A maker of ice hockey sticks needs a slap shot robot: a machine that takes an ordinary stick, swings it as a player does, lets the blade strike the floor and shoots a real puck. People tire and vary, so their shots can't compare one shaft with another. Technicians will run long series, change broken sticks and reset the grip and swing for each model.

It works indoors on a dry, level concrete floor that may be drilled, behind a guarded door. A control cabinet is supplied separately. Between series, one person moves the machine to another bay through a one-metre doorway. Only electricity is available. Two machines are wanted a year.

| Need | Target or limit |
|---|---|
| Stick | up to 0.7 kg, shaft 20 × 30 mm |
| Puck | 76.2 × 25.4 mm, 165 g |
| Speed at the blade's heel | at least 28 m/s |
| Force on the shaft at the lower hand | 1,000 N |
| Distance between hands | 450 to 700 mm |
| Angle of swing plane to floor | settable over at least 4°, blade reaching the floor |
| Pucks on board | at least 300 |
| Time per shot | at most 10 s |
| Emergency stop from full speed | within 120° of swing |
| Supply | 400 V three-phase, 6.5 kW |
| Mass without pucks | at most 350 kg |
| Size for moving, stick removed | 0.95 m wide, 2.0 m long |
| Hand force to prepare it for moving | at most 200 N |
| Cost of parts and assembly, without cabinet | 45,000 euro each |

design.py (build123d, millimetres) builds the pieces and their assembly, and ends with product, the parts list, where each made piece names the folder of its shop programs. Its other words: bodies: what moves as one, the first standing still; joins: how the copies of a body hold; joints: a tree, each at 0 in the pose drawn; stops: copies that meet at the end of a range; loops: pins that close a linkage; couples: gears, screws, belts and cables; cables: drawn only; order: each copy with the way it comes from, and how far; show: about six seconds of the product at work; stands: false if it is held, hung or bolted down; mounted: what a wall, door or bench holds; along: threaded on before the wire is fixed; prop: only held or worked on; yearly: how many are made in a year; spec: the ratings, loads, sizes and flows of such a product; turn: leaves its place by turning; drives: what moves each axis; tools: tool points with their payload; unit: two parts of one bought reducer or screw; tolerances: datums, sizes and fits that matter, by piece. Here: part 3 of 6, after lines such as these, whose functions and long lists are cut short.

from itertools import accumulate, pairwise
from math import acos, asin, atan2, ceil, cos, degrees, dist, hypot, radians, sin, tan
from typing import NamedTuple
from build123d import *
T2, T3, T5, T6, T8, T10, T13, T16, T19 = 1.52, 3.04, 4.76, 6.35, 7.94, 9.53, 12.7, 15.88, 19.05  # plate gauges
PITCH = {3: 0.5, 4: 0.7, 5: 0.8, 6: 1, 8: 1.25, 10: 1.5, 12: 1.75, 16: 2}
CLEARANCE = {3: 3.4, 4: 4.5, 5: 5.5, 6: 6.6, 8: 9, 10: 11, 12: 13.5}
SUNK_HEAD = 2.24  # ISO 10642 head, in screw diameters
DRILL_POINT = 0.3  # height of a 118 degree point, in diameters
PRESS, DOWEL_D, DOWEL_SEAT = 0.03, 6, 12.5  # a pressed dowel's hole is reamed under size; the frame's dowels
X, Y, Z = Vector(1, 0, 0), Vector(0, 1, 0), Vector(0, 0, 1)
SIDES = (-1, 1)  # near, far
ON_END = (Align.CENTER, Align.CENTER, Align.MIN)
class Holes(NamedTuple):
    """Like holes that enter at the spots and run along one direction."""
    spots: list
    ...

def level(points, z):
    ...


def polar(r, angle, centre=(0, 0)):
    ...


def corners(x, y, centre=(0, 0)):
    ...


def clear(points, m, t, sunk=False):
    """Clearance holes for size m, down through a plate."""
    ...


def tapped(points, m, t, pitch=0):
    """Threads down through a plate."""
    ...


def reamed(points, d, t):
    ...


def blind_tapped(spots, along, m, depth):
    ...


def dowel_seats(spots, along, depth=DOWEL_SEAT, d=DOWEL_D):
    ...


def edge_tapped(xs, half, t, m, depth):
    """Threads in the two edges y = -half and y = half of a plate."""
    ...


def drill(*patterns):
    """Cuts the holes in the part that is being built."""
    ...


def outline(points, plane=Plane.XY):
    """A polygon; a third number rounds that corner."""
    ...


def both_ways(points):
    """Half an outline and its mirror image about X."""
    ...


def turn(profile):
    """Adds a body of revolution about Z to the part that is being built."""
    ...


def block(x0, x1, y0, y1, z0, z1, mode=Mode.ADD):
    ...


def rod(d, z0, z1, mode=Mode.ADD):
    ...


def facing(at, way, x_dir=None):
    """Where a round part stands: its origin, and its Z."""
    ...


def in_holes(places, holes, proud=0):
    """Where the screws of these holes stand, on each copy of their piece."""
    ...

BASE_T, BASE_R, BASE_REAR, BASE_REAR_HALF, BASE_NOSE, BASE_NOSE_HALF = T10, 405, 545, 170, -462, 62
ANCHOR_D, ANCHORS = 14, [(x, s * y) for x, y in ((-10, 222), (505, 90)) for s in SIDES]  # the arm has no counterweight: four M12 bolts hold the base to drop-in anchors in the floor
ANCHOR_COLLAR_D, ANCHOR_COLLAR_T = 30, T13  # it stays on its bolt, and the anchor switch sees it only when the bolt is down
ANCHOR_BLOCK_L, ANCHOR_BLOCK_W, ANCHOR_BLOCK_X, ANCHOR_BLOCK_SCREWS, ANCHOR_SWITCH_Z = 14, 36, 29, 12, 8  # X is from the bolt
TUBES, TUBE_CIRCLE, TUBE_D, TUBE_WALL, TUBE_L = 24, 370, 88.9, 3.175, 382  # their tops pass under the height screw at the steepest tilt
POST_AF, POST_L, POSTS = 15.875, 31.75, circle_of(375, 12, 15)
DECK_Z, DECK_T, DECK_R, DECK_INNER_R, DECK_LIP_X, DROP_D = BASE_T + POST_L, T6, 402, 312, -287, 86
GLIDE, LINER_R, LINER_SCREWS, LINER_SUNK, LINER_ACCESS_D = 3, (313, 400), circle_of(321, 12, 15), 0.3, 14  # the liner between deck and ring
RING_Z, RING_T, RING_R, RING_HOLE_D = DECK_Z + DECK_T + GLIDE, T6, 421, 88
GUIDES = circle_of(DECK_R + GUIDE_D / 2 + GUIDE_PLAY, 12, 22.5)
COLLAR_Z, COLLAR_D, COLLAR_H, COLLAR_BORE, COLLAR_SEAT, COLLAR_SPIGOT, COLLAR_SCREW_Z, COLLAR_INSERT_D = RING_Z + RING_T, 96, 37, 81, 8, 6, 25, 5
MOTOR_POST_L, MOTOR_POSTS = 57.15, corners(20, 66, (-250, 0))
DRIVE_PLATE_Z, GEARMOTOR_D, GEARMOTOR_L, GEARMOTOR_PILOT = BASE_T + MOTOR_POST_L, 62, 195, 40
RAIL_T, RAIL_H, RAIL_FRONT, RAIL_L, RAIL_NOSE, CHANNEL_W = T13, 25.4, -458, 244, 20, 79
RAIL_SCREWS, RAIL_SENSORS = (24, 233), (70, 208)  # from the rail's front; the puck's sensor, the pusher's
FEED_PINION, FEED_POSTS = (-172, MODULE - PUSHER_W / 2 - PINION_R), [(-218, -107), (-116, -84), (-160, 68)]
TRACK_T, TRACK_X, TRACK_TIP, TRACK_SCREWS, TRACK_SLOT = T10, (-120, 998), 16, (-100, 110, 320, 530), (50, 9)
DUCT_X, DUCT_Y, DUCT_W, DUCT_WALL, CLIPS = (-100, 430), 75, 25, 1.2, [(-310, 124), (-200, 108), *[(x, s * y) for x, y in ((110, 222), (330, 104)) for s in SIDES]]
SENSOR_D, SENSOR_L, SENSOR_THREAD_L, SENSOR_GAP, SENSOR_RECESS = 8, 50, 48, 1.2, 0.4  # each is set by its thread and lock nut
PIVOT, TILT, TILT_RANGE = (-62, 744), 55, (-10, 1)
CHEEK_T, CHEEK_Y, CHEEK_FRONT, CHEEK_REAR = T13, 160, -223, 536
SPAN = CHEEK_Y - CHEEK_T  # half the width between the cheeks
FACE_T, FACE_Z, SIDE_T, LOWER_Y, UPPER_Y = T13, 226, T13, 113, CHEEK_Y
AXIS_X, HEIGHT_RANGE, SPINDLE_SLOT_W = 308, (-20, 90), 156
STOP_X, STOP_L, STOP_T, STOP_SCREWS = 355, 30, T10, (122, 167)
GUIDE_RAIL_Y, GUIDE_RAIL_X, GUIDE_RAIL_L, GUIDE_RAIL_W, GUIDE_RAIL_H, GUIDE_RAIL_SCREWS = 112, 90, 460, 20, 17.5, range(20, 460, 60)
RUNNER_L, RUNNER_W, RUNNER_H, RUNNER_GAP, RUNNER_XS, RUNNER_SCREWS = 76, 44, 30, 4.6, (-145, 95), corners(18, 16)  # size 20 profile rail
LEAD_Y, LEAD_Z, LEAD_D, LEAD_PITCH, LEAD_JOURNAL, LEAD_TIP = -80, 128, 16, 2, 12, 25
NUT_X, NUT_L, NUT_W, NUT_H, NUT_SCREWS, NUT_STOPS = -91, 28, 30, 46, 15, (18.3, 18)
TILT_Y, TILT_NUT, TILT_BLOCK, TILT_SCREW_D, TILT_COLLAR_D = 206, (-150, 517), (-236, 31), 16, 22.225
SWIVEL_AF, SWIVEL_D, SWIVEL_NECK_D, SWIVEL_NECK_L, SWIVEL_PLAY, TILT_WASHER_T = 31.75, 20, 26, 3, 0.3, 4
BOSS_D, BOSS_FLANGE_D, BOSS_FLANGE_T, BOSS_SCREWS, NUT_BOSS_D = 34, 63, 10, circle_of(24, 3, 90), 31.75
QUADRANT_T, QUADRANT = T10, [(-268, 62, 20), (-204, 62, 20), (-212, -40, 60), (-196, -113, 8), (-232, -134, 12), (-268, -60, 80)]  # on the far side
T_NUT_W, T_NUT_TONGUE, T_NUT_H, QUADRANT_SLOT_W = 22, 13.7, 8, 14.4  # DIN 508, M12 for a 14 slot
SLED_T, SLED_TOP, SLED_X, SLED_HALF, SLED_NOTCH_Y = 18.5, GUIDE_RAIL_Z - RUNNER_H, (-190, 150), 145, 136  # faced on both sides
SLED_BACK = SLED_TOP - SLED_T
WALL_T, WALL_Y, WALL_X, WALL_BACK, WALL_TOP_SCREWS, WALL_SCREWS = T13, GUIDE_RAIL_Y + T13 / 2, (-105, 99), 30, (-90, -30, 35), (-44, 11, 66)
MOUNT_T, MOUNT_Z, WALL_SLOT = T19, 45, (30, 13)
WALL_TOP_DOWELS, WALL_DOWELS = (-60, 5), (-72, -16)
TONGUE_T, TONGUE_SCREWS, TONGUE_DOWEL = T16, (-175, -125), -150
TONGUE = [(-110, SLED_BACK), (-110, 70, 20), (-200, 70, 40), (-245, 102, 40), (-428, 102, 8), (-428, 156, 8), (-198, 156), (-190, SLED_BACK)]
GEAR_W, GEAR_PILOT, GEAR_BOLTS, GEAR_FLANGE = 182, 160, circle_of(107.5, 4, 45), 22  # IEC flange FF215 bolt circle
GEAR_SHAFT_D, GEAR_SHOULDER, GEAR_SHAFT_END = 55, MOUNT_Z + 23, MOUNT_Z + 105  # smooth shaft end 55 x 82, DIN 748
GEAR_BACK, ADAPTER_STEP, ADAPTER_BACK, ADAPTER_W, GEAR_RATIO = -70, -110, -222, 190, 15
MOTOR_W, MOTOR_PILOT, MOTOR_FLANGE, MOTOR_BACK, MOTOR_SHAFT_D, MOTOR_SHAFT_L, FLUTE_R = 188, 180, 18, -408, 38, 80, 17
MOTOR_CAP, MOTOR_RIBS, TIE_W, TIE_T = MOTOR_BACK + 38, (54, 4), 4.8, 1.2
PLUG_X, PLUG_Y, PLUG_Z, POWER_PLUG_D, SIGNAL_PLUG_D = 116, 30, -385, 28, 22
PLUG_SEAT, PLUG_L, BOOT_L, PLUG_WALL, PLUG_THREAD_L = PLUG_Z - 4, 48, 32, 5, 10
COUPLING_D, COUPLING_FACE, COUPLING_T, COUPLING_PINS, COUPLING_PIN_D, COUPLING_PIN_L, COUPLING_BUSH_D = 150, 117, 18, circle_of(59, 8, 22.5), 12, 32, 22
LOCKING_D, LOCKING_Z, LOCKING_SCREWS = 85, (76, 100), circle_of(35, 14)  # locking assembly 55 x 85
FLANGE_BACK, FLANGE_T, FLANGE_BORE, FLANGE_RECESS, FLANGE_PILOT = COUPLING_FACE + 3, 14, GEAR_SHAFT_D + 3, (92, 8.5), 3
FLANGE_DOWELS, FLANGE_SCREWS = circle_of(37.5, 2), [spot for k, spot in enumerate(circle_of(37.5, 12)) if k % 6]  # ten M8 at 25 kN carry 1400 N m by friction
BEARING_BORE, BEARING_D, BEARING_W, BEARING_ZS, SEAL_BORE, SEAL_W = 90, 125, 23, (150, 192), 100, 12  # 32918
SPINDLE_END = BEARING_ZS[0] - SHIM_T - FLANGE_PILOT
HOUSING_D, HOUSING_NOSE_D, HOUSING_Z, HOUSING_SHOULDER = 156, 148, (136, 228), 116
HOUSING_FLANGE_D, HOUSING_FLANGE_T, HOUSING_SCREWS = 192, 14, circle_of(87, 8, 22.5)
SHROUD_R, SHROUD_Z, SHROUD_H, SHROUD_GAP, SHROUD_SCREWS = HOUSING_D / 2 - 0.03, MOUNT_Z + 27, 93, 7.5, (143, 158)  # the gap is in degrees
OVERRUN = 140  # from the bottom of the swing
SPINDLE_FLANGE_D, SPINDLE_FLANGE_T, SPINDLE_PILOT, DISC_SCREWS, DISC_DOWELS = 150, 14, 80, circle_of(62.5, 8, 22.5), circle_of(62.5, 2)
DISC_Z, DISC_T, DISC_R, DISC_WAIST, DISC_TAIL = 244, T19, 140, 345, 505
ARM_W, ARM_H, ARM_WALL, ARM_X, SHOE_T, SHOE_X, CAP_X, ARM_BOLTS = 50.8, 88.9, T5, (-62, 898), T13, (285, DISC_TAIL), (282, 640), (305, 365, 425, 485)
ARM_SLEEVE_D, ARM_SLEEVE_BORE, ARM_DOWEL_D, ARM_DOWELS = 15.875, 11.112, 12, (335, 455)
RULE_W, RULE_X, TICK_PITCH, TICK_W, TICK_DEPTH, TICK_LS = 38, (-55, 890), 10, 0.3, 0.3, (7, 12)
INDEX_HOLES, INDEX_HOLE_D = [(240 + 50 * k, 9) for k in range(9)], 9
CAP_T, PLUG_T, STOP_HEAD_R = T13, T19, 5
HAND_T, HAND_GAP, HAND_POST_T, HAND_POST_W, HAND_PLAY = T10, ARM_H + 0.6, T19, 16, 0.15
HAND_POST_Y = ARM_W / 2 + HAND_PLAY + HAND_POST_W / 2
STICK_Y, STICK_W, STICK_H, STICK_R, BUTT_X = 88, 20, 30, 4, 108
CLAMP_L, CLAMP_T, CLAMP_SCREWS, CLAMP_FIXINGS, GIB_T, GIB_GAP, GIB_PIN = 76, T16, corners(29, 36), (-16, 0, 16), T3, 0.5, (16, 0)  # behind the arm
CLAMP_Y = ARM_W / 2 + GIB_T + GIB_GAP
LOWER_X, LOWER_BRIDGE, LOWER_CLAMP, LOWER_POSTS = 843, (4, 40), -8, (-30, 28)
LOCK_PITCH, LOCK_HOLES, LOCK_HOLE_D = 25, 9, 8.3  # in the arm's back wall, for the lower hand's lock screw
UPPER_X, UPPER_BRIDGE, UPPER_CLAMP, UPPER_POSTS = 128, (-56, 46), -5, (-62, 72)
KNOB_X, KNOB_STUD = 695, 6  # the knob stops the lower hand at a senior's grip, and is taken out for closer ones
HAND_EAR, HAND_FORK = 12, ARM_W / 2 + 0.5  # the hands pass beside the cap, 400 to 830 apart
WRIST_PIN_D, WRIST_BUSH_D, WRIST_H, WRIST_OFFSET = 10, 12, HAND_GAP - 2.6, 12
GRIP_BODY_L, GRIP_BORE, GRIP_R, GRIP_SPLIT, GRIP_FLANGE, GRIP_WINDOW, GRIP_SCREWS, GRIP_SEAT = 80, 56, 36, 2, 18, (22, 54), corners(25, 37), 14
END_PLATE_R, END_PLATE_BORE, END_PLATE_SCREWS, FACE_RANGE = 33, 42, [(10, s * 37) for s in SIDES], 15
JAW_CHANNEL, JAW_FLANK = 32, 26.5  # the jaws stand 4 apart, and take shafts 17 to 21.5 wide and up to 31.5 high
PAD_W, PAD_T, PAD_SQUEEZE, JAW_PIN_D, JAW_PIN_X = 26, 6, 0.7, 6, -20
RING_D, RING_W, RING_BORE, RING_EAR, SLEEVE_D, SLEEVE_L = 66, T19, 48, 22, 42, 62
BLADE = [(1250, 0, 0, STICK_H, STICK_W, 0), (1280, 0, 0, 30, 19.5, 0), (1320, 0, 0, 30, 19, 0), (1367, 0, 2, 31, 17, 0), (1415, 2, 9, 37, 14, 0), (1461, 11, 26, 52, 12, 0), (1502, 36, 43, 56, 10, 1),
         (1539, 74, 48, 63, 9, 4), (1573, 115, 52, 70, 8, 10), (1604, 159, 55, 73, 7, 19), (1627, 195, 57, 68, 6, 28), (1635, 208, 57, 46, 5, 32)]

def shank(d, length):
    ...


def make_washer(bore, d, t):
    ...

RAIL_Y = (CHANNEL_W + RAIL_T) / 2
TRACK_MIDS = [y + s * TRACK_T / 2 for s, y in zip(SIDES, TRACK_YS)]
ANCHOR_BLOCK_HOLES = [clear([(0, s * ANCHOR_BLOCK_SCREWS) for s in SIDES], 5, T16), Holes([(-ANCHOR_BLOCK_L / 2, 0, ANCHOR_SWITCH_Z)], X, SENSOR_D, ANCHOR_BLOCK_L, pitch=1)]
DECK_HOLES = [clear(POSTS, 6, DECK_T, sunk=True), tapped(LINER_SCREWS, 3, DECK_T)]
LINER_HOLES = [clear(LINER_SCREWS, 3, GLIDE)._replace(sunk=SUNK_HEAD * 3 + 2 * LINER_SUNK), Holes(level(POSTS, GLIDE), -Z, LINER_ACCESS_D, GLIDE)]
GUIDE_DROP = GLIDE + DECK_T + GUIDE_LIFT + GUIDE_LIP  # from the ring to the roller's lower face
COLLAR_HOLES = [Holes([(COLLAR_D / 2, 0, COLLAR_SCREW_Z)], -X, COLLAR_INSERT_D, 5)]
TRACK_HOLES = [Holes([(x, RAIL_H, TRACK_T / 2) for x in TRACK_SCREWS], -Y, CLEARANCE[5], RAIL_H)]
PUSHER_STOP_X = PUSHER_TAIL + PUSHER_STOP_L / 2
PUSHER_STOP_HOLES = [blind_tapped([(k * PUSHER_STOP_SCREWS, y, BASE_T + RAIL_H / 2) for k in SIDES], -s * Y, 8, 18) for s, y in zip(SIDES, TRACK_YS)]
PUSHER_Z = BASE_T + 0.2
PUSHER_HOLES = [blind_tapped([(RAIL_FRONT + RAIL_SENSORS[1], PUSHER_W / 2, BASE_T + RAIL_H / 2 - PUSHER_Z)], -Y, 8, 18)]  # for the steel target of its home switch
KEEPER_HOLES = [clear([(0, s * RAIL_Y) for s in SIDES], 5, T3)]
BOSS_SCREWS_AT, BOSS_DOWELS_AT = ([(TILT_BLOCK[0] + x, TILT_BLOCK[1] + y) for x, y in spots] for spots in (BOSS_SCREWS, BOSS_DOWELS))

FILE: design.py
def make_oiler():
    with BuildPart() as part:
        turn([*shank(6, 5.5), (3, 0), (5, 0), (5, 2.5, 0.8), (1.2, 2.5), (0, 1.5)])
    return part.part


# ---------------------------------------------------------------- tilt clamp: tightened to 80 N m it holds 1250 N m, and the swing's 810 never reach the screw
CLAMP_R = dist(PIVOT, TILT_NUT)
CLAMP_ANGLE = degrees(atan2(TILT_NUT[1] - PIVOT[1], TILT_NUT[0] - PIVOT[0])) - TILT  # in the head's X and Z
QUADRANT_HOLES = [clear(BOSS_SCREWS_AT, 6, QUADRANT_T), reamed(BOSS_DOWELS_AT, DOWEL_D, QUADRANT_T)]
CLAMP_BOSS_L = SPAN - LOWER_Y - QUADRANT_T
CLAMP_BOSS = [(CLEARANCE[12] / 2, -CLAMP_BOSS_L), (BOSS_D / 2, -CLAMP_BOSS_L, 0.5), (BOSS_D / 2, 0, 0.5), (SWIVEL_D / 2 + 0.02, 0), (SWIVEL_D / 2 + 0.02, CHEEK_T - 1.5, 0.5), (CLEARANCE[12] / 2, CHEEK_T - 1.5)]


def make_quadrant():
    """The ends of its slot meet the T-nut at the ends of the tilt."""
    with BuildLine() as slot:
        arcs = []
        for r in (CLAMP_R + s * QUADRANT_SLOT_W / 2 for s in SIDES):
            low, high = (CLAMP_ANGLE - change + s * degrees(asin(T_NUT_W / 2 / r)) for s, change in zip(SIDES, TILT_RANGE[::-1]))
            arcs.append(ThreePointArc(polar(r, low), polar(r, (low + high) / 2), polar(r, high)))
        for end in (0, 1):
            Line(arcs[0] @ end, arcs[1] @ end)
    with BuildPart() as part:
        with BuildSketch():
            add(outline(QUADRANT))
            add(Face(slot.wire()), mode=Mode.SUBTRACT)
        extrude(amount=QUADRANT_T)
        drill(*QUADRANT_HOLES)
    return part.part


def make_clamp_boss():
    """Pressed into the far cheek, it reaches in to the quadrant."""
    with BuildPart() as part:
        turn(CLAMP_BOSS)
    return part.part


T_NUT_THREAD = Holes([(0, 0, T_NUT_H)], -Z, 12, 2 * T_NUT_H, pitch=PITCH[12])


def make_t_nut():
    with BuildPart() as part:
        block(-T_NUT_W / 2, T_NUT_W / 2, -T_NUT_W / 2, T_NUT_W / 2, -T_NUT_H, 0)
        block(-T_NUT_TONGUE / 2, T_NUT_TONGUE / 2, -T_NUT_W / 2, T_NUT_W / 2, 0, T_NUT_H)
        drill(T_NUT_THREAD)
    return part.part


# ================================================================ carriage and swing drive
RUNNERS = [(x, s * GUIDE_RAIL_Y) for s in SIDES for x in RUNNER_XS]
TONGUE_Y = LEAD_Y + NUT_W / 2
SLED_RUNNER_HOLES = Holes(level([(x + i, y + j) for x, y in RUNNERS for i, j in RUNNER_SCREWS], 0), Z, CLEARANCE[5], SLED_T)
SLED_WALL_HOLES = clear([(x, s * GUIDE_RAIL_Y) for x in WALL_TOP_SCREWS for s in SIDES], 6, SLED_T)
SLED_TONGUE_HOLES = clear([(x, TONGUE_Y + TONGUE_T / 2) for x in TONGUE_SCREWS], 8, SLED_T)
SLED_DOWEL_HOLES = reamed([(x, s * GUIDE_RAIL_Y) for x in WALL_TOP_DOWELS for s in SIDES] + [(TONGUE_DOWEL, TONGUE_Y + TONGUE_T / 2)], DOWEL_D, SLED_T)
SLED_HOLES = [SLED_RUNNER_HOLES, SLED_WALL_HOLES, SLED_TONGUE_HOLES, SLED_DOWEL_HOLES, tapped(HOUSING_SCREWS, 8, SLED_T)]


def make_carriage_plate():
    """The ends of its two notches meet the travel stops."""
    low, high = STOP_X - AXIS_X - STOP_L / 2 - HEIGHT_RANGE[1], STOP_X - AXIS_X + STOP_L / 2 - HEIGHT_RANGE[0]
    with BuildPart() as part:
        extrude(outline(both_ways([(SLED_X[0], SLED_HALF, 8), (low, SLED_HALF), (low, SLED_NOTCH_Y), (high, SLED_NOTCH_Y), (high, SLED_HALF), (SLED_X[1], SLED_HALF, 8)])), amount=SLED_T, dir=Z)
        Hole(HOUSING_D / 2)
        drill(*SLED_HOLES)
    return part.part


SWITCH_Z = FLANGE_BACK + FLANGE_T / 2
WALL_SCREWS_AT = [(x, MOUNT_Z + MOUNT_T / 2) for x in WALL_SCREWS]
WALL_SEATS = dowel_seats([(x, SLED_BACK, WALL_T / 2) for x in WALL_TOP_DOWELS], -Y)
WALL_HOLES = [blind_tapped([(x, SLED_BACK, WALL_T / 2) for x in WALL_TOP_SCREWS], -Y, 6, 19), clear(WALL_SCREWS_AT, 8, WALL_T), tapped([(0, SWITCH_Z)], SENSOR_D, WALL_T, pitch=1),
              WALL_SEATS, reamed([(x, MOUNT_Z + MOUNT_T / 2) for x in WALL_DOWELS], DOWEL_D, WALL_T)]


def make_carriage_wall():
    low, high = WALL_X
    with BuildPart() as part:
        with BuildSketch():
            add(outline([(low, SLED_BACK), (low, WALL_BACK, 10), (high, WALL_BACK, 4), (high, 82, 4), (high - 45, 125, 20), (high - 45, SLED_BACK)]))
            with Locations((sum(WALL_SCREWS[1:]) / 2, MOUNT_Z + MOUNT_T / 2)):
                SlotOverall(*WALL_SLOT, mode=Mode.SUBTRACT)
        extrude(amount=WALL_T)
        drill(*WALL_HOLES)
    return part.part


MOUNT_HALF = WALL_Y - WALL_T
MOUNT_BOLTS = tapped(GEAR_BOLTS, 12, MOUNT_T)  # the bolts stay in, and lead the gearhead to its pilot
MOUNT_TOOLING = corners(48, 84)  # it is screwed down here to be milled
MOUNT_SEATS = [dowel_seats([(x, s * MOUNT_HALF, MOUNT_T / 2) for x in WALL_DOWELS], -s * Y) for s in SIDES]
MOUNT_HOLES = [MOUNT_BOLTS, clear(MOUNT_TOOLING, 6, MOUNT_T)]
MOUNT_EDGE_HOLES = [*MOUNT_SEATS, *edge_tapped(WALL_SCREWS, MOUNT_HALF, MOUNT_T, 8, 14)]


def make_gearhead_mount():
    with BuildPart() as part:
        block(*WALL_X, -MOUNT_HALF, MOUNT_HALF, 0, MOUNT_T)
        Hole(GEAR_PILOT / 2)
        drill(*MOUNT_HOLES, *MOUNT_EDGE_HOLES)
    return part.part


TONGUE_NUT_SCREWS = [(NUT_X - AXIS_X, LEAD_Z + s * NUT_SCREWS) for s in SIDES]
TONGUE_HOLES = [blind_tapped([(x, SLED_BACK, TONGUE_T / 2) for x in TONGUE_SCREWS], -Y, 8, 20), clear(TONGUE_NUT_SCREWS, 8, TONGUE_T),
                dowel_seats([(TONGUE_DOWEL, SLED_BACK, TONGUE_T / 2)], -Y), tapped(corners(*NUT_STOPS, (NUT_X - AXIS_X, LEAD_Z)), 5, TONGUE_T)]


def make_nut_tongue():
    with BuildPart() as part:
        extrude(outline(TONGUE), amount=TONGUE_T, dir=Z)
        drill(*TONGUE_HOLES)
    return part.part


def square_body(width, corner, z0, z1):
    h = width / 2
    extrude(outline([(h, h - corner), (h - corner, h), (corner - h, h), (-h, h - corner), (-h, corner - h), (corner - h, -h), (h - corner, -h), (h, corner - h)], Plane.XY.offset(z0)), amount=z1 - z0, dir=Z)


def flutes(z0, z1):
    """Room at the four corners for the flange bolts."""
    with BuildSketch(Plane.XY.offset(z0)) as sketch:
        with PolarLocations(hypot(*GEAR_BOLTS[0]) + 20, 4, start_angle=45):
            SlotCenterToCenter(40, 2 * FLUTE_R)
    extrude(sketch.sketch, amount=z1 - z0, mode=Mode.SUBTRACT)


CARRIER_Z, SUN_D = (-20, 25), 30


def make_gearhead():
    with BuildPart() as part:
        square_body(GEAR_W, 10, GEAR_BACK, MOUNT_Z)
        flutes(GEAR_BACK, MOUNT_Z - GEAR_FLANGE)
        turn([(0, MOUNT_Z), (GEAR_PILOT / 2 - 0.02, MOUNT_Z), (GEAR_PILOT / 2 - 0.02, MOUNT_Z + 12, 1), (0, MOUNT_Z + 12)])
        rod(70.1, 0, MOUNT_Z + 12, Mode.SUBTRACT)
        rod(140.1, CARRIER_Z[0] - 0.05, CARRIER_Z[1] + 0.05, Mode.SUBTRACT)
        rod(SUN_D + 0.1, GEAR_BACK, 0, Mode.SUBTRACT)
        drill(Holes(level(GEAR_BOLTS, MOUNT_Z), -Z, CLEARANCE[12], GEAR_FLANGE))
    return part.part


ADAPTER_HOLES = blind_tapped(level(GEAR_BOLTS, ADAPTER_BACK), Z, 12, 26)
CLAMP_HUB = (ADAPTER_BACK + 20, ADAPTER_BACK + MOTOR_SHAFT_L + 15)


def make_gearhead_adapter():
    with BuildPart() as part:
        square_body(GEAR_W, 5, ADAPTER_STEP, GEAR_BACK)
        square_body(ADAPTER_W, 4, ADAPTER_BACK, ADAPTER_STEP)
        rod(MOTOR_PILOT + 0.04, ADAPTER_BACK, ADAPTER_BACK + 5, Mode.SUBTRACT)
        rod(110, ADAPTER_BACK, CLAMP_HUB[1] + 0.05, Mode.SUBTRACT)
        rod(SUN_D + 0.1, ADAPTER_BACK, GEAR_BACK, Mode.SUBTRACT)
        drill(ADAPTER_HOLES, Holes([(-ADAPTER_W / 2, 0, ADAPTER_BACK + 50)], X, 20, 45))  # the key reaches the clamp hub
    return part.part


def make_gearhead_output():
    with BuildPart() as part:
        turn([(0, CARRIER_Z[0]), (70, CARRIER_Z[0]), (70, CARRIER_Z[1]), (35, CARRIER_Z[1]), (35, GEAR_SHOULDER), (GEAR_SHAFT_D / 2, GEAR_SHOULDER), (GEAR_SHAFT_D / 2, GEAR_SHAFT_END, 1), (0, GEAR_SHAFT_END)])
    return part.part


def make_gearhead_input():
    low, high = CLAMP_HUB
    with BuildPart() as part:
        turn([(MOTOR_SHAFT_D / 2, low, 1), (36, low), (36, high), (SUN_D / 2, high), (SUN_D / 2, CARRIER_Z[0] - 0.5), (0, CARRIER_Z[0] - 0.5), (0, high - 12), (MOTOR_SHAFT_D / 2, high - 12)])
        block(0, 36, -1, 1, low, low + 45, Mode.SUBTRACT)
    return part.part


MOTOR_BOLTS = Holes(level(GEAR_BOLTS, ADAPTER_BACK - MOTOR_FLANGE), Z, CLEARANCE[12], MOTOR_FLANGE)
ROTOR_Z, ROTOR_D = (MOTOR_BACK + 55, ADAPTER_BACK - 30), 110
PLUGS = ((-PLUG_Y, POWER_PLUG_D), (PLUG_Y, SIGNAL_PLUG_D))


def make_servo_motor():
    with BuildPart() as part:
        square_body(MOTOR_W, 6, ADAPTER_BACK - MOTOR_FLANGE, ADAPTER_BACK)
        square_body(MOTOR_W, 32, MOTOR_BACK, ADAPTER_BACK - MOTOR_FLANGE)
        flutes(MOTOR_BACK, ADAPTER_BACK - MOTOR_FLANGE)
        with PolarLocations(MOTOR_W / 2, 4):  # a groove beside each corner, and the seam of the rear cap
            for y in (s * MOTOR_RIBS[0] for s in SIDES):
                block(-2, 0, y - MOTOR_RIBS[1] / 2, y + MOTOR_RIBS[1] / 2, MOTOR_CAP, ADAPTER_BACK - MOTOR_FLANGE, Mode.SUBTRACT)
            block(-1, 0, -MOTOR_W / 2, MOTOR_W / 2, MOTOR_CAP - 1, MOTOR_CAP, Mode.SUBTRACT)
        rod(MOTOR_PILOT, ADAPTER_BACK, ADAPTER_BACK + 4)
        rod(ROTOR_D + 1, ROTOR_Z[0] - 0.05, ROTOR_Z[1] + 0.05, Mode.SUBTRACT)
        rod(MOTOR_SHAFT_D + 0.1, ROTOR_Z[0] - 25, ADAPTER_BACK + 4, Mode.SUBTRACT)
        for y, d in PLUGS:
            block(MOTOR_W / 2, PLUG_X + d / 2, y - d / 2, y + d / 2, PLUG_SEAT, PLUG_SEAT + 24)
            with Locations((PLUG_X, y, 0)):
                rod(d - PLUG_WALL, PLUG_SEAT - PLUG_THREAD_L, PLUG_SEAT)
        with Locations(*[facing((x, -MOTOR_W / 2, z), -Y) for x, z in corners(42, 38, (0, -320))]):
            rod(7, 0, 2)
        drill(MOTOR_BOLTS)
    return part.part


def make_servo_rotor():
    with BuildPart() as part:
        rod(MOTOR_SHAFT_D, ROTOR_Z[0] - 24, ADAPTER_BACK + MOTOR_SHAFT_L)
        rod(ROTOR_D, *ROTOR_Z)
    return part.part


def make_motor_plug(d, length):
    with BuildPart() as part:
        turn([(0, PLUG_THREAD_L + 2), ((d - PLUG_WALL) / 2, PLUG_THREAD_L + 2), ((d - PLUG_WALL) / 2, 0), (d / 2, 0), (d / 2, 0.3 * length, 1), (d / 2 - 2, 0.3 * length), (d / 2 - 2, 0.7 * length), (0.28 * d, length), (0, length)])
    return part.part


def make_plug_boot(d, cable):
    with BuildPart() as part:
        turn([(0, 0), (d / 2 - 1, 0), (d / 2 - 1, BOOT_L / 2), (cable / 2 + 1.5, 0.75 * BOOT_L), (cable / 2 + 1.5, BOOT_L), (0, BOOT_L)])
    return part.part


def make_gearhead_tie():
    """It holds the switches' leads to the far side of the adapter."""
    def loop(out):
        h, cut = GEAR_W / 2 + out, 5 + 0.6 * out
        return outline([(h, h - cut), (h - cut, h), (-34, h + 8.5), (-46, h + 8.5), (cut - h, h), (-h, h - cut), (-h, cut - h), (cut - h, -h), (h - cut, -h), (h, cut - h)])
    with BuildPart() as part:
        with BuildSketch():
            add(loop(TIE_T))
            add(loop(0), mode=Mode.SUBTRACT)
        extrude(amount=TIE_W)
    return part.part


def make_cable_tie(length, width):
    with BuildPart() as part:
        with BuildSketch():
            SlotOverall(length + 2 * TIE_T, width + 2 * TIE_T)
            with Locations((0, width / 2 + 3.5)):
                Rectangle(7, 6)
            SlotOverall(length, width, mode=Mode.SUBTRACT)
        extrude(amount=TIE_W / 2, both=True)
    return part.part


COUPLING_Z = COUPLING_FACE - COUPLING_T
COUPLING_HUB = [(GEAR_SHAFT_D / 2 + 0.015, GEAR_SHOULDER, 0.8), (COUPLING_D / 2, GEAR_SHOULDER, 1), (COUPLING_D / 2, COUPLING_FACE, 1), (LOCKING_D / 2, COUPLING_FACE, 0.8), (LOCKING_D / 2, LOCKING_Z[0]),
                (GEAR_SHAFT_D / 2 + 0.015, LOCKING_Z[0])]
COUPLING_HUB_HOLES = [Holes(level(COUPLING_PINS, COUPLING_FACE), -Z, COUPLING_BUSH_D, COUPLING_T + 0.5, blind=True)]


def make_coupling_hub():
    """Its small bore centres it on the shaft, and the locking assembly in its large one carries the torque without play."""
    with BuildPart() as part:
        turn(COUPLING_HUB)
        drill(*COUPLING_HUB_HOLES)
    return part.part


def make_locking_assembly():
    with BuildPart() as part:
        rod(LOCKING_D, *LOCKING_Z)
        rod(GEAR_SHAFT_D, *LOCKING_Z, Mode.SUBTRACT)
        with Locations(*LOCKING_SCREWS):
            rod(13, LOCKING_Z[1], LOCKING_Z[1] + 8)
    return part.part


BUSH_SQUEEZE, BUSH_LIP_D, BUSH_LIP_TOP = 0.15, 26, COUPLING_T + 2
COUPLING_BUSH = [(COUPLING_PIN_D / 2 - BUSH_SQUEEZE, 0, 0.8), (COUPLING_BUSH_D / 2 + 2 * BUSH_SQUEEZE, 0, 1), (COUPLING_BUSH_D / 2 + 2 * BUSH_SQUEEZE, COUPLING_T), (BUSH_LIP_D / 2, COUPLING_T),
                 (BUSH_LIP_D / 2, BUSH_LIP_TOP, 0.5), (COUPLING_PIN_D / 2 - BUSH_SQUEEZE, BUSH_LIP_TOP, 0.8)]


def make_coupling_bush():
    """Preloaded polyurethane: it softens the blade's blow for the gearhead. Its lip is caught between the coupling's halves."""
    with BuildPart() as part:
        turn(COUPLING_BUSH)
    return part.part


SHROUD_HOLES = Holes([(*polar(SHROUD_R + T2, 90 - SHROUD_GAP / 2), z - SHROUD_Z) for z in SHROUD_SCREWS], -Vector(*polar(1, 90 - SHROUD_GAP / 2)), CLEARANCE[4], T2 + 0.5)


def make_coupling_guard():
    """One of two half shells on the housing; the switches look through the seams between them."""
    with BuildPart() as part:
        revolve(outline([(SHROUD_R, 0), (SHROUD_R + T2, 0), (SHROUD_R + T2, SHROUD_H), (SHROUD_R, SHROUD_H)], Plane.XZ), Axis.Z, 180 - SHROUD_GAP)
        drill(SHROUD_HOLES)
    return part.part


FLANGE_SEAT, FLANGE_TOP, FLANGE_PILOT_R = FLANGE_BACK + FLANGE_RECESS[1], SPINDLE_END + FLANGE_PILOT, BEARING_BORE / 2 + 0.025
DRIVE_FLANGE = [(FLANGE_RECESS[0] / 2, FLANGE_BACK, 0.5), (COUPLING_D / 2, FLANGE_BACK, 1), (COUPLING_D / 2, FLANGE_BACK + FLANGE_T, 1), (SEAL_BORE / 2, FLANGE_BACK + FLANGE_T), (SEAL_BORE / 2, FLANGE_TOP, 1),
                (FLANGE_PILOT_R, FLANGE_TOP, 0.5), (FLANGE_PILOT_R, SPINDLE_END), (FLANGE_BORE / 2, SPINDLE_END), (FLANGE_BORE / 2, FLANGE_SEAT), (FLANGE_RECESS[0] / 2, FLANGE_SEAT)]
MARKS = (OVERRUN - 90, 90, 270 - OVERRUN)  # the near switch reads the middle one at the bottom of the swing; the far one reads the others just past the ends of the range
DRIVE_FLANGE_HOLES = [
    Holes(level(FLANGE_SCREWS, FLANGE_SEAT), Z, CLEARANCE[8], SPINDLE_END - FLANGE_SEAT),
    Holes(level(FLANGE_DOWELS, FLANGE_SEAT), Z, 8, SPINDLE_END - FLANGE_SEAT, reamed=True),
    Holes(level(COUPLING_PINS, FLANGE_BACK), Z, COUPLING_PIN_D - PRESS, FLANGE_T, reamed=True),
    *[Holes([(*polar(COUPLING_D / 2, angle), SWITCH_Z)], -Vector(*polar(1, angle)), 10, 4, blind=True) for angle in MARKS],
]


def make_drive_flange():
    with BuildPart() as part:
        turn(DRIVE_FLANGE)
        drill(*DRIVE_FLANGE_HOLES)
    return part.part


CUP_SEATS, CUP_SEAT_D = (BEARING_ZS[0] + BEARING_W, BEARING_ZS[1]), BEARING_D - 0.04  # N7
HOUSING = [(CUP_SEAT_D / 2, HOUSING_Z[0], 1), (SHROUD_R, HOUSING_Z[0], 1), (SHROUD_R, SLED_TOP), (HOUSING_FLANGE_D / 2, SLED_TOP, 0.5), (HOUSING_FLANGE_D / 2, SLED_TOP + HOUSING_FLANGE_T, 0.5),
           (HOUSING_NOSE_D / 2, SLED_TOP + HOUSING_FLANGE_T), (HOUSING_NOSE_D / 2, HOUSING_Z[1], 1), (CUP_SEAT_D / 2, HOUSING_Z[1], 1), (CUP_SEAT_D / 2, CUP_SEATS[1]), (HOUSING_SHOULDER / 2, CUP_SEATS[1]),
           (HOUSING_SHOULDER / 2, CUP_SEATS[0]), (CUP_SEAT_D / 2, CUP_SEATS[0])]
HOUSING_HOLES = [Holes(level(HOUSING_SCREWS, SLED_TOP + HOUSING_FLANGE_T), -Z, CLEARANCE[8], HOUSING_FLANGE_T),
                 *[blind_tapped([(s * SHROUD_R, 0, z) for z in SHROUD_SCREWS], -s * X, 4, 8) for s in SIDES]]


def make_spindle_housing():
    with BuildPart() as part:
        turn(HOUSING)
        drill(*HOUSING_HOLES)
    return part.part


CONE_SEAT, SPINDLE_SEAT_R, SPINDLE_FLANGE_Z = BEARING_ZS[1] + BEARING_W, BEARING_BORE / 2 + 0.01, DISC_Z - SPINDLE_FLANGE_T
POCKET_Z, POCKET_DRILL = GEAR_SHAFT_END + 4, 25  # the gearhead's shaft reaches into the spindle
SPINDLE = [(0, POCKET_Z + 1 + DRILL_POINT * POCKET_DRILL), (POCKET_DRILL / 2, POCKET_Z + 1), (POCKET_DRILL / 2, POCKET_Z), (FLANGE_BORE / 2, POCKET_Z), (FLANGE_BORE / 2, SPINDLE_END),
           (SPINDLE_SEAT_R, SPINDLE_END, 0.8), (SPINDLE_SEAT_R, CONE_SEAT), (SEAL_BORE / 2, CONE_SEAT, 1), (SEAL_BORE / 2, SPINDLE_FLANGE_Z), (SPINDLE_FLANGE_D / 2, SPINDLE_FLANGE_Z, 1),
           (SPINDLE_FLANGE_D / 2, DISC_Z, 1), (SPINDLE_PILOT / 2 - 0.02, DISC_Z), (SPINDLE_PILOT / 2 - 0.02, DISC_Z + 10, 1), (0, DISC_Z + 10)]
SPINDLE_HOLES = [
    blind_tapped(level(FLANGE_SCREWS, SPINDLE_END), Z, 8, 21),
    dowel_seats(level(FLANGE_DOWELS, SPINDLE_END), Z, 15, 8),
    Holes(level(DISC_SCREWS, DISC_Z), -Z, 10, SPINDLE_FLANGE_T, pitch=PITCH[10]),
    Holes(level(DISC_DOWELS, DISC_Z), -Z, 10 - PRESS, SPINDLE_FLANGE_T, reamed=True),
]


def make_spindle():
    with BuildPart() as part:
        turn(SPINDLE)
        drill(*SPINDLE_HOLES)
    return part.part


def make_bearing_cone():
    """With its rollers; the large end is at z = BEARING_W."""
    with BuildPart() as part:
        turn([(BEARING_BORE / 2, 0, 1), (54, 0), (58.5, BEARING_W - 4), (52, BEARING_W), (BEARING_BORE / 2, BEARING_W, 1)])
    return part.part


def make_bearing_cup():
    with BuildPart() as part:
        turn([(54.05, 0), (BEARING_D / 2, 0, 1), (BEARING_D / 2, BEARING_W - 4), (58.55, BEARING_W - 4)])
    return part.part

def make_shaft_seal():
    with BuildPart() as part:
        turn([(SEAL_BORE / 2, 0), (BEARING_D / 2, 0, 0.5), (BEARING_D / 2, SEAL_W), (BEARING_D / 2 - 2.5, SEAL_W), (BEARING_D / 2 - 2.5, 2.5), (SEAL_BORE / 2 + 3, 2.5), (SEAL_BORE / 2 + 3, SEAL_W - 2), (SEAL_BORE / 2, SEAL_W - 2)])
    return part.part


# ================================================================ arm
BOLTS_AT, DOWELS_AT = [(x, 0) for x in ARM_BOLTS], [(x, 0) for x in ARM_DOWELS]
DISC_HOLES = [clear(DISC_SCREWS, 10, DISC_T, sunk=True), reamed(DISC_DOWELS, 10, DISC_T), tapped(BOLTS_AT, 10, DISC_T), reamed(DOWELS_AT, ARM_DOWEL_D - PRESS, DISC_T)]


def make_rotor_plate():
    half = ARM_W / 2
    lean = 90 - degrees(atan2(DISC_R - half, DISC_WAIST)) - 0.5
    with BuildPart() as part:
        with BuildSketch():
            Circle(DISC_R)
            add(outline(both_ways([polar(DISC_R, lean), (DISC_WAIST, half, 150), (DISC_TAIL, half, 8)])))
        extrude(amount=DISC_T)
        Hole(SPINDLE_PILOT / 2)
        drill(*DISC_HOLES)
    return part.part


SHOE_HOLES, CAP_HOLES = [clear(BOLTS_AT, 10, SHOE_T), reamed(DOWELS_AT, ARM_DOWEL_D, SHOE_T)], [clear(BOLTS_AT, 10, CAP_T, sunk=True)]


def make_arm_shoe():
    with BuildPart() as part:
        block(*SHOE_X, -ARM_W / 2, ARM_W / 2, 0, SHOE_T)
        drill(*SHOE_HOLES)
    return part.part


def make_arm_cap():
    """It spreads the bolts' force over both walls of the arm, and stops the two hands."""
    with BuildPart() as part:
        extrude(outline(both_ways([(x, ARM_W / 2, 6) for x in CAP_X])), amount=CAP_T, dir=Z)
        drill(*CAP_HOLES)
    return part.part


PLUG_XS = (ARM_X[0] + PLUG_T / 2, ARM_X[1] - PLUG_T / 2)
ARM_END_HOLES = [Holes([(x, 0, s * ARM_H / 2) for x in PLUG_XS], -s * Z, CLEARANCE[6], ARM_WALL) for s in SIDES]
ARM_HOLES = [
    Holes(level(BOLTS_AT, ARM_H / 2), -Z, 16, ARM_H),
    Holes(level(DOWELS_AT, -ARM_H / 2), Z, ARM_DOWEL_D, ARM_WALL, reamed=True),
    Holes([(x, ARM_W / 2, z) for x, z in INDEX_HOLES], -Y, INDEX_HOLE_D, ARM_WALL),
    Holes([(LOWER_X + LOWER_CLAMP - LOCK_PITCH * k, -ARM_W / 2, 0) for k in range(LOCK_HOLES)], Y, LOCK_HOLE_D, ARM_WALL),
    Holes([(KNOB_X, 0, ARM_H / 2)], -Z, 6, ARM_WALL, pitch=PITCH[6]),
    *ARM_END_HOLES,
]


def make_arm():
    with BuildPart() as part:
        with BuildSketch(Plane.YZ.offset(ARM_X[0])):
            Rectangle(ARM_W, ARM_H)
            Rectangle(ARM_W - 2 * ARM_WALL, ARM_H - 2 * ARM_WALL, mode=Mode.SUBTRACT)
        extrude(amount=ARM_X[1] - ARM_X[0])
        drill(*ARM_HOLES)
    return part.part


ARM_SLEEVE_L = ARM_H - 0.5  # short of the lowest tube that is sold, so that the cap always clamps the arm


def make_arm_sleeve():
    """It keeps an arm bolt from crushing the tube."""
    return make_washer(ARM_SLEEVE_BORE, ARM_SLEEVE_D, ARM_SLEEVE_L)


PLUG_W, PLUG_HALF = ARM_W - 2 * ARM_WALL - 0.6, ARM_H / 2 - ARM_WALL - 0.15
ARM_PLUG_HOLES = edge_tapped([0], PLUG_HALF, PLUG_T, 6, 14)


def make_arm_plug():
    with BuildPart() as part:
        with BuildSketch():
            RectangleRounded(PLUG_W, 2 * PLUG_HALF, 3)
        extrude(amount=PLUG_T)
        drill(*ARM_PLUG_HOLES)
    return part.part


TICKS = [(x, TICK_LS[x % (5 * TICK_PITCH) == 0]) for x in range(RULE_X[0] + 5, RULE_X[1], TICK_PITCH)]
TICK_EDGE = RULE_W / 2 - 1


def make_rule():
    with BuildPart() as part:
        with BuildSketch():
            add(outline(both_ways([(x, RULE_W / 2) for x in RULE_X])))
            with Locations(*[(x, -z) for x, z in INDEX_HOLES]):
                Circle(INDEX_HOLE_D / 2, mode=Mode.SUBTRACT)
        extrude(amount=T2)
        with BuildSketch(Plane.XY.offset(T2)):
            for length in TICK_LS:
                with Locations(*[(x, TICK_EDGE) for x, tick in TICKS if tick == length]):
                    Rectangle(TICK_W, length, align=(Align.CENTER, Align.MAX))
        extrude(amount=-TICK_DEPTH, mode=Mode.SUBTRACT)
    return part.part


# ================================================================ hands and stick
HAND_POST_HOLES = edge_tapped([0], HAND_GAP / 2, HAND_POST_T, 5, 13)


def make_hand_post():
    """It bears on the arm's front, beside the rule; one of them stops the lower wrist."""
    with BuildPart() as part:
        with BuildSketch():
            Rectangle(HAND_POST_W, HAND_GAP)
            with Locations((-HAND_POST_W / 2, 0)):
                Rectangle(2 * T2 + 1, RULE_W + 2, mode=Mode.SUBTRACT)
        extrude(amount=HAND_POST_T)
        drill(*HAND_POST_HOLES)
    return part.part


CLAMP_BLOCK_HOLES = [tapped(CLAMP_SCREWS, 5, CLAMP_T), tapped([(0, 0)], 8, CLAMP_T), reamed([GIB_PIN], 5 - PRESS, CLAMP_T), *edge_tapped(CLAMP_FIXINGS, HAND_GAP / 2, CLAMP_T, 5, 13)]
GIB_HOLES = [clear([(0, 0)], 8, GIB_T), clear([GIB_PIN], 5, GIB_T)]


def make_clamp_block():
    """Behind the arm. Its four set screws, at 2 N m each, press the gib on the tube's corners; the lock screw passes between them."""
    with BuildPart() as part:
        Box(CLAMP_L, HAND_GAP, CLAMP_T, align=ON_END)
        drill(*CLAMP_BLOCK_HOLES)
    return part.part


def make_gib():
    with BuildPart() as part:
        with BuildSketch():
            RectangleRounded(CLAMP_L, ARM_H - 0.5, 3)
        extrude(amount=GIB_T)
        drill(*GIB_HOLES)
    return part.part


LOWER_WRIST_Y = STICK_Y - WRIST_OFFSET
HAND_BACK = -CLAMP_Y - CLAMP_T - 2


def hand_screws(clamp, posts):
    return [(clamp + x, -CLAMP_Y - CLAMP_T / 2) for x in CLAMP_FIXINGS] + [(x, HAND_POST_Y) for x in posts]


LOWER_PLATE_HOLES = [clear(hand_screws(LOWER_CLAMP, LOWER_POSTS), 5, HAND_T), reamed([(0, LOWER_WRIST_Y)], WRIST_BUSH_D, HAND_T)]
UPPER_FRONT_HOLES = [clear(hand_screws(UPPER_CLAMP, UPPER_POSTS), 5, HAND_T), reamed([(0, STICK_Y)], WRIST_BUSH_D, HAND_T)]
UPPER_BACK_HOLES = [Holes(level(hand_screws(UPPER_CLAMP, UPPER_POSTS), 0), Z, CLEARANCE[5], HAND_T, sunk=SUNK_HEAD * 5), UPPER_FRONT_HOLES[1]]


def make_lower_hand_plate():
    """Its fork passes on both sides of the arm's cap."""
    (low, high), front_low = LOWER_BRIDGE, LOWER_POSTS[0] - HAND_EAR
    back_low, back_high = (LOWER_CLAMP + s * (CLAMP_L / 2 + 2) for s in SIDES)
    fork = [(front_low, HAND_FORK, 3), (low, HAND_FORK, 3), (low, -HAND_FORK, 3), (back_low, -HAND_FORK, 3)]
    with BuildPart() as part:
        with BuildSketch():
            add(outline([(back_low, HAND_BACK, 6), (back_high, HAND_BACK, 6), (high, -15, 20), (high, 74, 20), (18, 100, 18), (-20, 100, 18), (front_low, 62, 20), *fork]))
        extrude(amount=HAND_T)
        drill(*LOWER_PLATE_HOLES)
    return part.part


def make_upper_hand_plate(holes):
    (low, high), (first, last) = UPPER_BRIDGE, UPPER_POSTS
    with BuildPart() as part:
        extrude(outline([(low, HAND_BACK, 6), (high, HAND_BACK, 6), (high, HAND_FORK, 3), (last + HAND_EAR, HAND_FORK, 3), (last + HAND_EAR, 46, 8), (12, 106, 16), (-14, 106, 16),
                         (first - HAND_EAR, 46, 8), (first - HAND_EAR, HAND_FORK, 3), (low, HAND_FORK, 3)]), amount=HAND_T, dir=Z)
        drill(*holes)
    return part.part


def make_upper_hand_front():
    return make_upper_hand_plate(UPPER_FRONT_HOLES)


def make_upper_hand_back():
    return make_upper_hand_plate(UPPER_BACK_HOLES)


# The lower grip's pieces: X along the stick, Y away from the arm, origin on the stick's axis.
JAW_PIN_OUT = 6
FACE_STOP_D = round(2 * ((GRIP_BORE / 2 + JAW_PIN_OUT - 0.6) * sin(radians(FACE_RANGE)) + JAW_PIN_D / 2 * cos(radians(FACE_RANGE))) * 2) / 2
WRIST_PIN_DEPTH = 10


def end_plate_threads(side):
    return [blind_tapped([(end * GRIP_BODY_L / 2, side * y, z) for y, z in END_PLATE_SCREWS], -end * X, 4, 6.5) for end in SIDES]


GRIP_BODY_HOLES = [
    *end_plate_threads(-1),
    *[dowel_seats([(0, -WRIST_OFFSET, s * WRIST_H / 2)], -s * Z, WRIST_PIN_DEPTH, WRIST_PIN_D) for s in SIDES],
    blind_tapped([(x, -GRIP_SPLIT, z) for x, z in GRIP_SCREWS], -Y, 5, 14),
    Holes([(JAW_PIN_X, -GRIP_R, 0)], Y, FACE_STOP_D, 14),  # limits the blade's face angle
]


def make_grip_body():
    with BuildPart() as part:
        block(-GRIP_BODY_L / 2, GRIP_BODY_L / 2, -GRIP_R, -GRIP_SPLIT, -WRIST_H / 2, WRIST_H / 2)
        Cylinder(GRIP_BORE / 2, GRIP_BODY_L, rotation=(0, 90, 0), mode=Mode.SUBTRACT)
        drill(*GRIP_BODY_HOLES)
    return part.part


GRIP_CAP_HOLES = [Holes([(x, GRIP_SEAT, z) for x, z in GRIP_SCREWS], -Y, CLEARANCE[5], GRIP_SEAT - GRIP_SPLIT), *end_plate_threads(1)]
GRIP_COUNTERBORE = 9.5


def grip_cap_section(r=GRIP_R):
    with BuildSketch() as sketch:
        Circle(r)
        with Locations((GRIP_FLANGE, 0)):
            Rectangle(2 * GRIP_R, WRIST_H, align=(Align.MAX, Align.CENTER))
        with Locations((GRIP_SPLIT, 0)):
            Rectangle(4 * GRIP_R, 2 * WRIST_H, align=(Align.MAX, Align.CENTER), mode=Mode.SUBTRACT)
        fillet(sketch.vertices().filter_by(lambda v: abs(v.X - GRIP_FLANGE) < 0.01 and abs(v.Y) < GRIP_R), 10)
    return sketch.sketch


def make_grip_cap():
    """Its four screws, at 1.5 N m each, squeeze the shaft between the pads and lock the blade's face angle; neither cap nor jaws close up."""
    with BuildPart() as part:
        extrude(Plane.YZ * grip_cap_section(), amount=GRIP_BODY_L / 2, both=True)
        Cylinder(GRIP_BORE / 2, GRIP_BODY_L, rotation=(0, 90, 0), mode=Mode.SUBTRACT)
        with BuildSketch(Plane.XZ.offset(-GRIP_SEAT)):
            RectangleRounded(*GRIP_WINDOW, 6)
            with Locations(*GRIP_SCREWS):
                Circle(GRIP_COUNTERBORE / 2)
        extrude(amount=-GRIP_R, mode=Mode.SUBTRACT)
        drill(*GRIP_CAP_HOLES)
    return part.part


END_PLATE_HOLES = [clear(END_PLATE_SCREWS, 4, T3)]


def make_grip_end_plate():
    """One on each end of body and cap; they keep the jaws in."""
    with BuildPart() as part:
        with BuildSketch():
            add(grip_cap_section(END_PLATE_R))
            Circle(END_PLATE_BORE / 2, mode=Mode.SUBTRACT)
        extrude(amount=T3)
        drill(*END_PLATE_HOLES)
    return part.part


JAW_HALF, JAW_R, JAW_FLOOR = GRIP_BODY_L / 2 - 0.2, GRIP_BORE / 2 - 0.02, STICK_W / 2 + PAD_T - PAD_SQUEEZE
JAW_BLANK = [(0, -JAW_HALF), (JAW_R, -JAW_HALF, 0.5), (JAW_R, JAW_HALF, 0.5), (0, JAW_HALF)]
JAW_HOLES = [dowel_seats([(0, -JAW_R, JAW_PIN_X)], Y, 8.5, JAW_PIN_D)]


def make_jaw():
    """Z along the stick; the jaw lies on the -Y side of it. Its flat flanks let it turn when it is closed on a thin shaft."""
    with BuildPart() as part:
        turn(JAW_BLANK)
        block(-JAW_FLANK, JAW_FLANK, -GRIP_BORE, -GRIP_SPLIT, -JAW_HALF, JAW_HALF, Mode.INTERSECT)
        block(-JAW_CHANNEL / 2, JAW_CHANNEL / 2, -JAW_FLOOR, 0, -JAW_HALF, JAW_HALF, Mode.SUBTRACT)
        drill(*JAW_HOLES)
    return part.part


def make_jaw_pad():
    with BuildPart() as part:
        Box(2 * JAW_HALF, PAD_W, PAD_T, align=ON_END)
    return part.part


UPPER_RING_HOLES = [dowel_seats([(0, s * WRIST_H / 2, RING_W / 2)], -s * Y, WRIST_PIN_DEPTH, WRIST_PIN_D) for s in SIDES]


def upper_ring_outline():
    with BuildSketch() as sketch:
        Circle(RING_D / 2)
        Rectangle(RING_EAR, WRIST_H)
        fillet(sketch.vertices().filter_by(lambda v: abs(v.Y) < RING_D / 2), 7)
    return sketch.sketch


def make_upper_ring():
    with BuildPart() as part:
        extrude(upper_ring_outline(), amount=RING_W, dir=Z)
        Hole(RING_BORE / 2)
        drill(*UPPER_RING_HOLES)
    return part.part


UPPER_LINER = [(SLEEVE_D / 2, 0, 0.8), (RING_BORE / 2 + 0.025, 0, 0.5), (RING_BORE / 2 + 0.025, RING_W), (RING_D / 2 - 2, RING_W), (RING_D / 2 - 2, RING_W + 6, 2), (SLEEVE_D / 2, RING_W + 6, 1)]


def make_upper_liner():
    """The butt floats and rolls in it, so that bending does not stretch the stick."""
    with BuildPart() as part:
        turn(UPPER_LINER)
    return part.part


SLEEVE_POCKET = (JAW_CHANNEL, 21.6)
SLEEVE_OFFSET = (STICK_W - SLEEVE_POCKET[1]) / 2  # its set screws hold the shaft against the wall that takes the shot
BUTT_SLEEVE = [(0, 0), (SLEEVE_D / 2 - 0.05, 0, 1), (SLEEVE_D / 2 - 0.05, SLEEVE_L, 1), (0, SLEEVE_L)]
SLEEVE_HOLES = [Holes([(0, 0.05 - SLEEVE_D / 2, z) for z in (12, SLEEVE_L - 12)], Y, 5, (SLEEVE_D - STICK_W) / 2, pitch=PITCH[5])]


def make_butt_sleeve():
    with BuildPart() as part:
        turn(BUTT_SLEEVE)
        with BuildSketch():
            with Locations((0, SLEEVE_OFFSET)):
                RectangleRounded(*SLEEVE_POCKET, STICK_R)
        extrude(amount=SLEEVE_L, mode=Mode.SUBTRACT)
        drill(*SLEEVE_HOLES)
    return part.part


def make_stick():
    with BuildPart() as part:
        for x, z, heading, height, thickness, curve in BLADE:
            with BuildSketch(Plane((x, curve, z), x_dir=Y, z_dir=(cos(radians(heading)), 0, sin(radians(heading))))):
                RectangleRounded(thickness, height, min(STICK_R, 0.4 * thickness))
        loft()
        with BuildSketch(Plane.YZ.offset(BUTT_X)):
            RectangleRounded(STICK_W, STICK_H, STICK_R)
        extrude(amount=BLADE[0][0] - BUTT_X)
    return part.part


# ================================================================ where each copy stands
def seat(place, holes, beyond=0):
    """Where nuts stand at the far end of these holes."""
    return [place * facing(Vector(spot) + holes.along * (holes.depth + beyond), holes.along) for spot in holes.spots]


def outward(points, y, x_dir=X):
    """Pieces at (x, z) on both sides, their Z away from the middle."""
    return [facing((x, s * y, z), s * Y, x_dir) for s in SIDES for x, z in points]


def side_plate(x, z, y, t, side):
    """An upright plate whose inner face is y from the middle."""
    return Pos(x, -y if side < 0 else y + t, z) * Rot(90, 0, 0)


def across(x, t):
    """A plate across the pedestal: its X is the height, its Z the rear."""
    return facing((x - t / 2, 0, 0), X, Z)


def on(place, places):
    return [place * at for at in places]


AT = {"Base plate": [Location()]}
AT["Post"] = [Pos(x, y, BASE_T) for x, y in POSTS + FEED_POSTS]
AT["Motor post"] = [Pos(x, y, BASE_T) for x, y in MOTOR_POSTS]
AT["Channel rail"] = [Pos(RAIL_FRONT, s * RAIL_Y, BASE_T) for s in SIDES]
AT["Tail rail"] = [Pos(0, y + TRACK_T / 2, BASE_T) * Rot(90, 0, 0) for y in TRACK_MIDS]
AT["Channel washer"] = [at * Pos(RAIL_SCREWS[0], 0, RAIL_H) for at in AT["Channel rail"]] + in_holes(AT["Tail rail"], TRACK_HOLES[0])
AT["Channel screw"] = [at * Pos(0, 0, 1) for at in AT["Channel washer"]]
AT["Puck sensor"], AT["Pusher switch"] = ([facing((RAIL_FRONT + x, CHANNEL_W / 2 + SENSOR_RECESS, BASE_T + RAIL_H / 2), Y)] for x in RAIL_SENSORS)
AT["Channel sensor nut"] = [at * Pos(0, 0, RAIL_T - SENSOR_RECESS) for at in AT["Puck sensor"] + AT["Pusher switch"]]
AT["Pusher"] = [Pos(0, 0, PUSHER_Z)]
AT["Pusher target"] = in_holes(AT["Pusher"], PUSHER_HOLES[0], -0.3)
AT["Pusher stop"] = [Pos(PUSHER_STOP_X, 0, 0)]
AT["Pusher stop screw"] = [at for holes in PUSHER_STOP_HOLES for at in in_holes(AT["Pusher stop"], holes, TRACK_T)]
AT["Cable duct"], AT["Cable clip"] = [Pos(0, DUCT_Y, BASE_T)], [Pos(x, y, BASE_T) for x, y in CLIPS]
AT["Anchor collar"], AT["Anchor bolt"] = ([Pos(x, y, BASE_T + z) for x, y in ANCHORS] for z in (0, ANCHOR_COLLAR_T))
AT["Anchor switch block"] = [Pos(x + ANCHOR_BLOCK_X, y, BASE_T) for x, y in ANCHORS]
AT["Anchor switch screw"] = in_holes(AT["Anchor switch block"], ANCHOR_BLOCK_HOLES[0])
AT["Anchor switch"], AT["Anchor switch nut"] = ([facing((x + out, y, BASE_T + ANCHOR_SWITCH_Z), X) for x, y in ANCHORS] for out in (ANCHOR_COLLAR_D / 2 + SENSOR_GAP, ANCHOR_BLOCK_X + ANCHOR_BLOCK_L / 2))
AT["Keeper"] = [Pos(RAIL_FRONT + RAIL_SCREWS[1], 0, BASE_T + RAIL_H)]
AT["Keeper screw"] = in_holes(AT["Keeper"], KEEPER_HOLES[0])
AT["Deck"] = [Pos(0, 0, DECK_Z)]
AT["Deck screw"] = in_holes(AT["Deck"], DECK_HOLES[0])
AT["Deck liner"] = [Pos(0, 0, DECK_Z + DECK_T)]
AT["Liner screw"] = in_holes(AT["Deck liner"], LINER_HOLES[0], -LINER_SUNK)
AT["Carousel ring"] = [Pos(0, 0, RING_Z)]
AT["Ring guide"] = [Pos(x, y, RING_Z - GUIDE_DROP) for x, y in GUIDES]
AT["Ring guide screw"] = [facing((x, y, RING_Z), -Z) for x, y in GUIDES]
AT["Ring guide nut"] = [Pos(x, y, COLLAR_Z) for x, y in GUIDES]
AT["Collar"] = [Rot(0, 0, 360 * k / TUBES) * Pos(TUBE_CIRCLE, 0, COLLAR_Z) for k in range(TUBES)]
AT["Tube"] = [at * Pos(0, 0, COLLAR_SEAT) for at in AT["Collar"]]
AT["Collar insert"], AT["Collar screw"] = (in_holes(AT["Collar"], COLLAR_HOLES[0], proud) for proud in (-0.1, 0))
AT["Drive plate"] = [Pos(0, 0, DRIVE_PLATE_Z)]
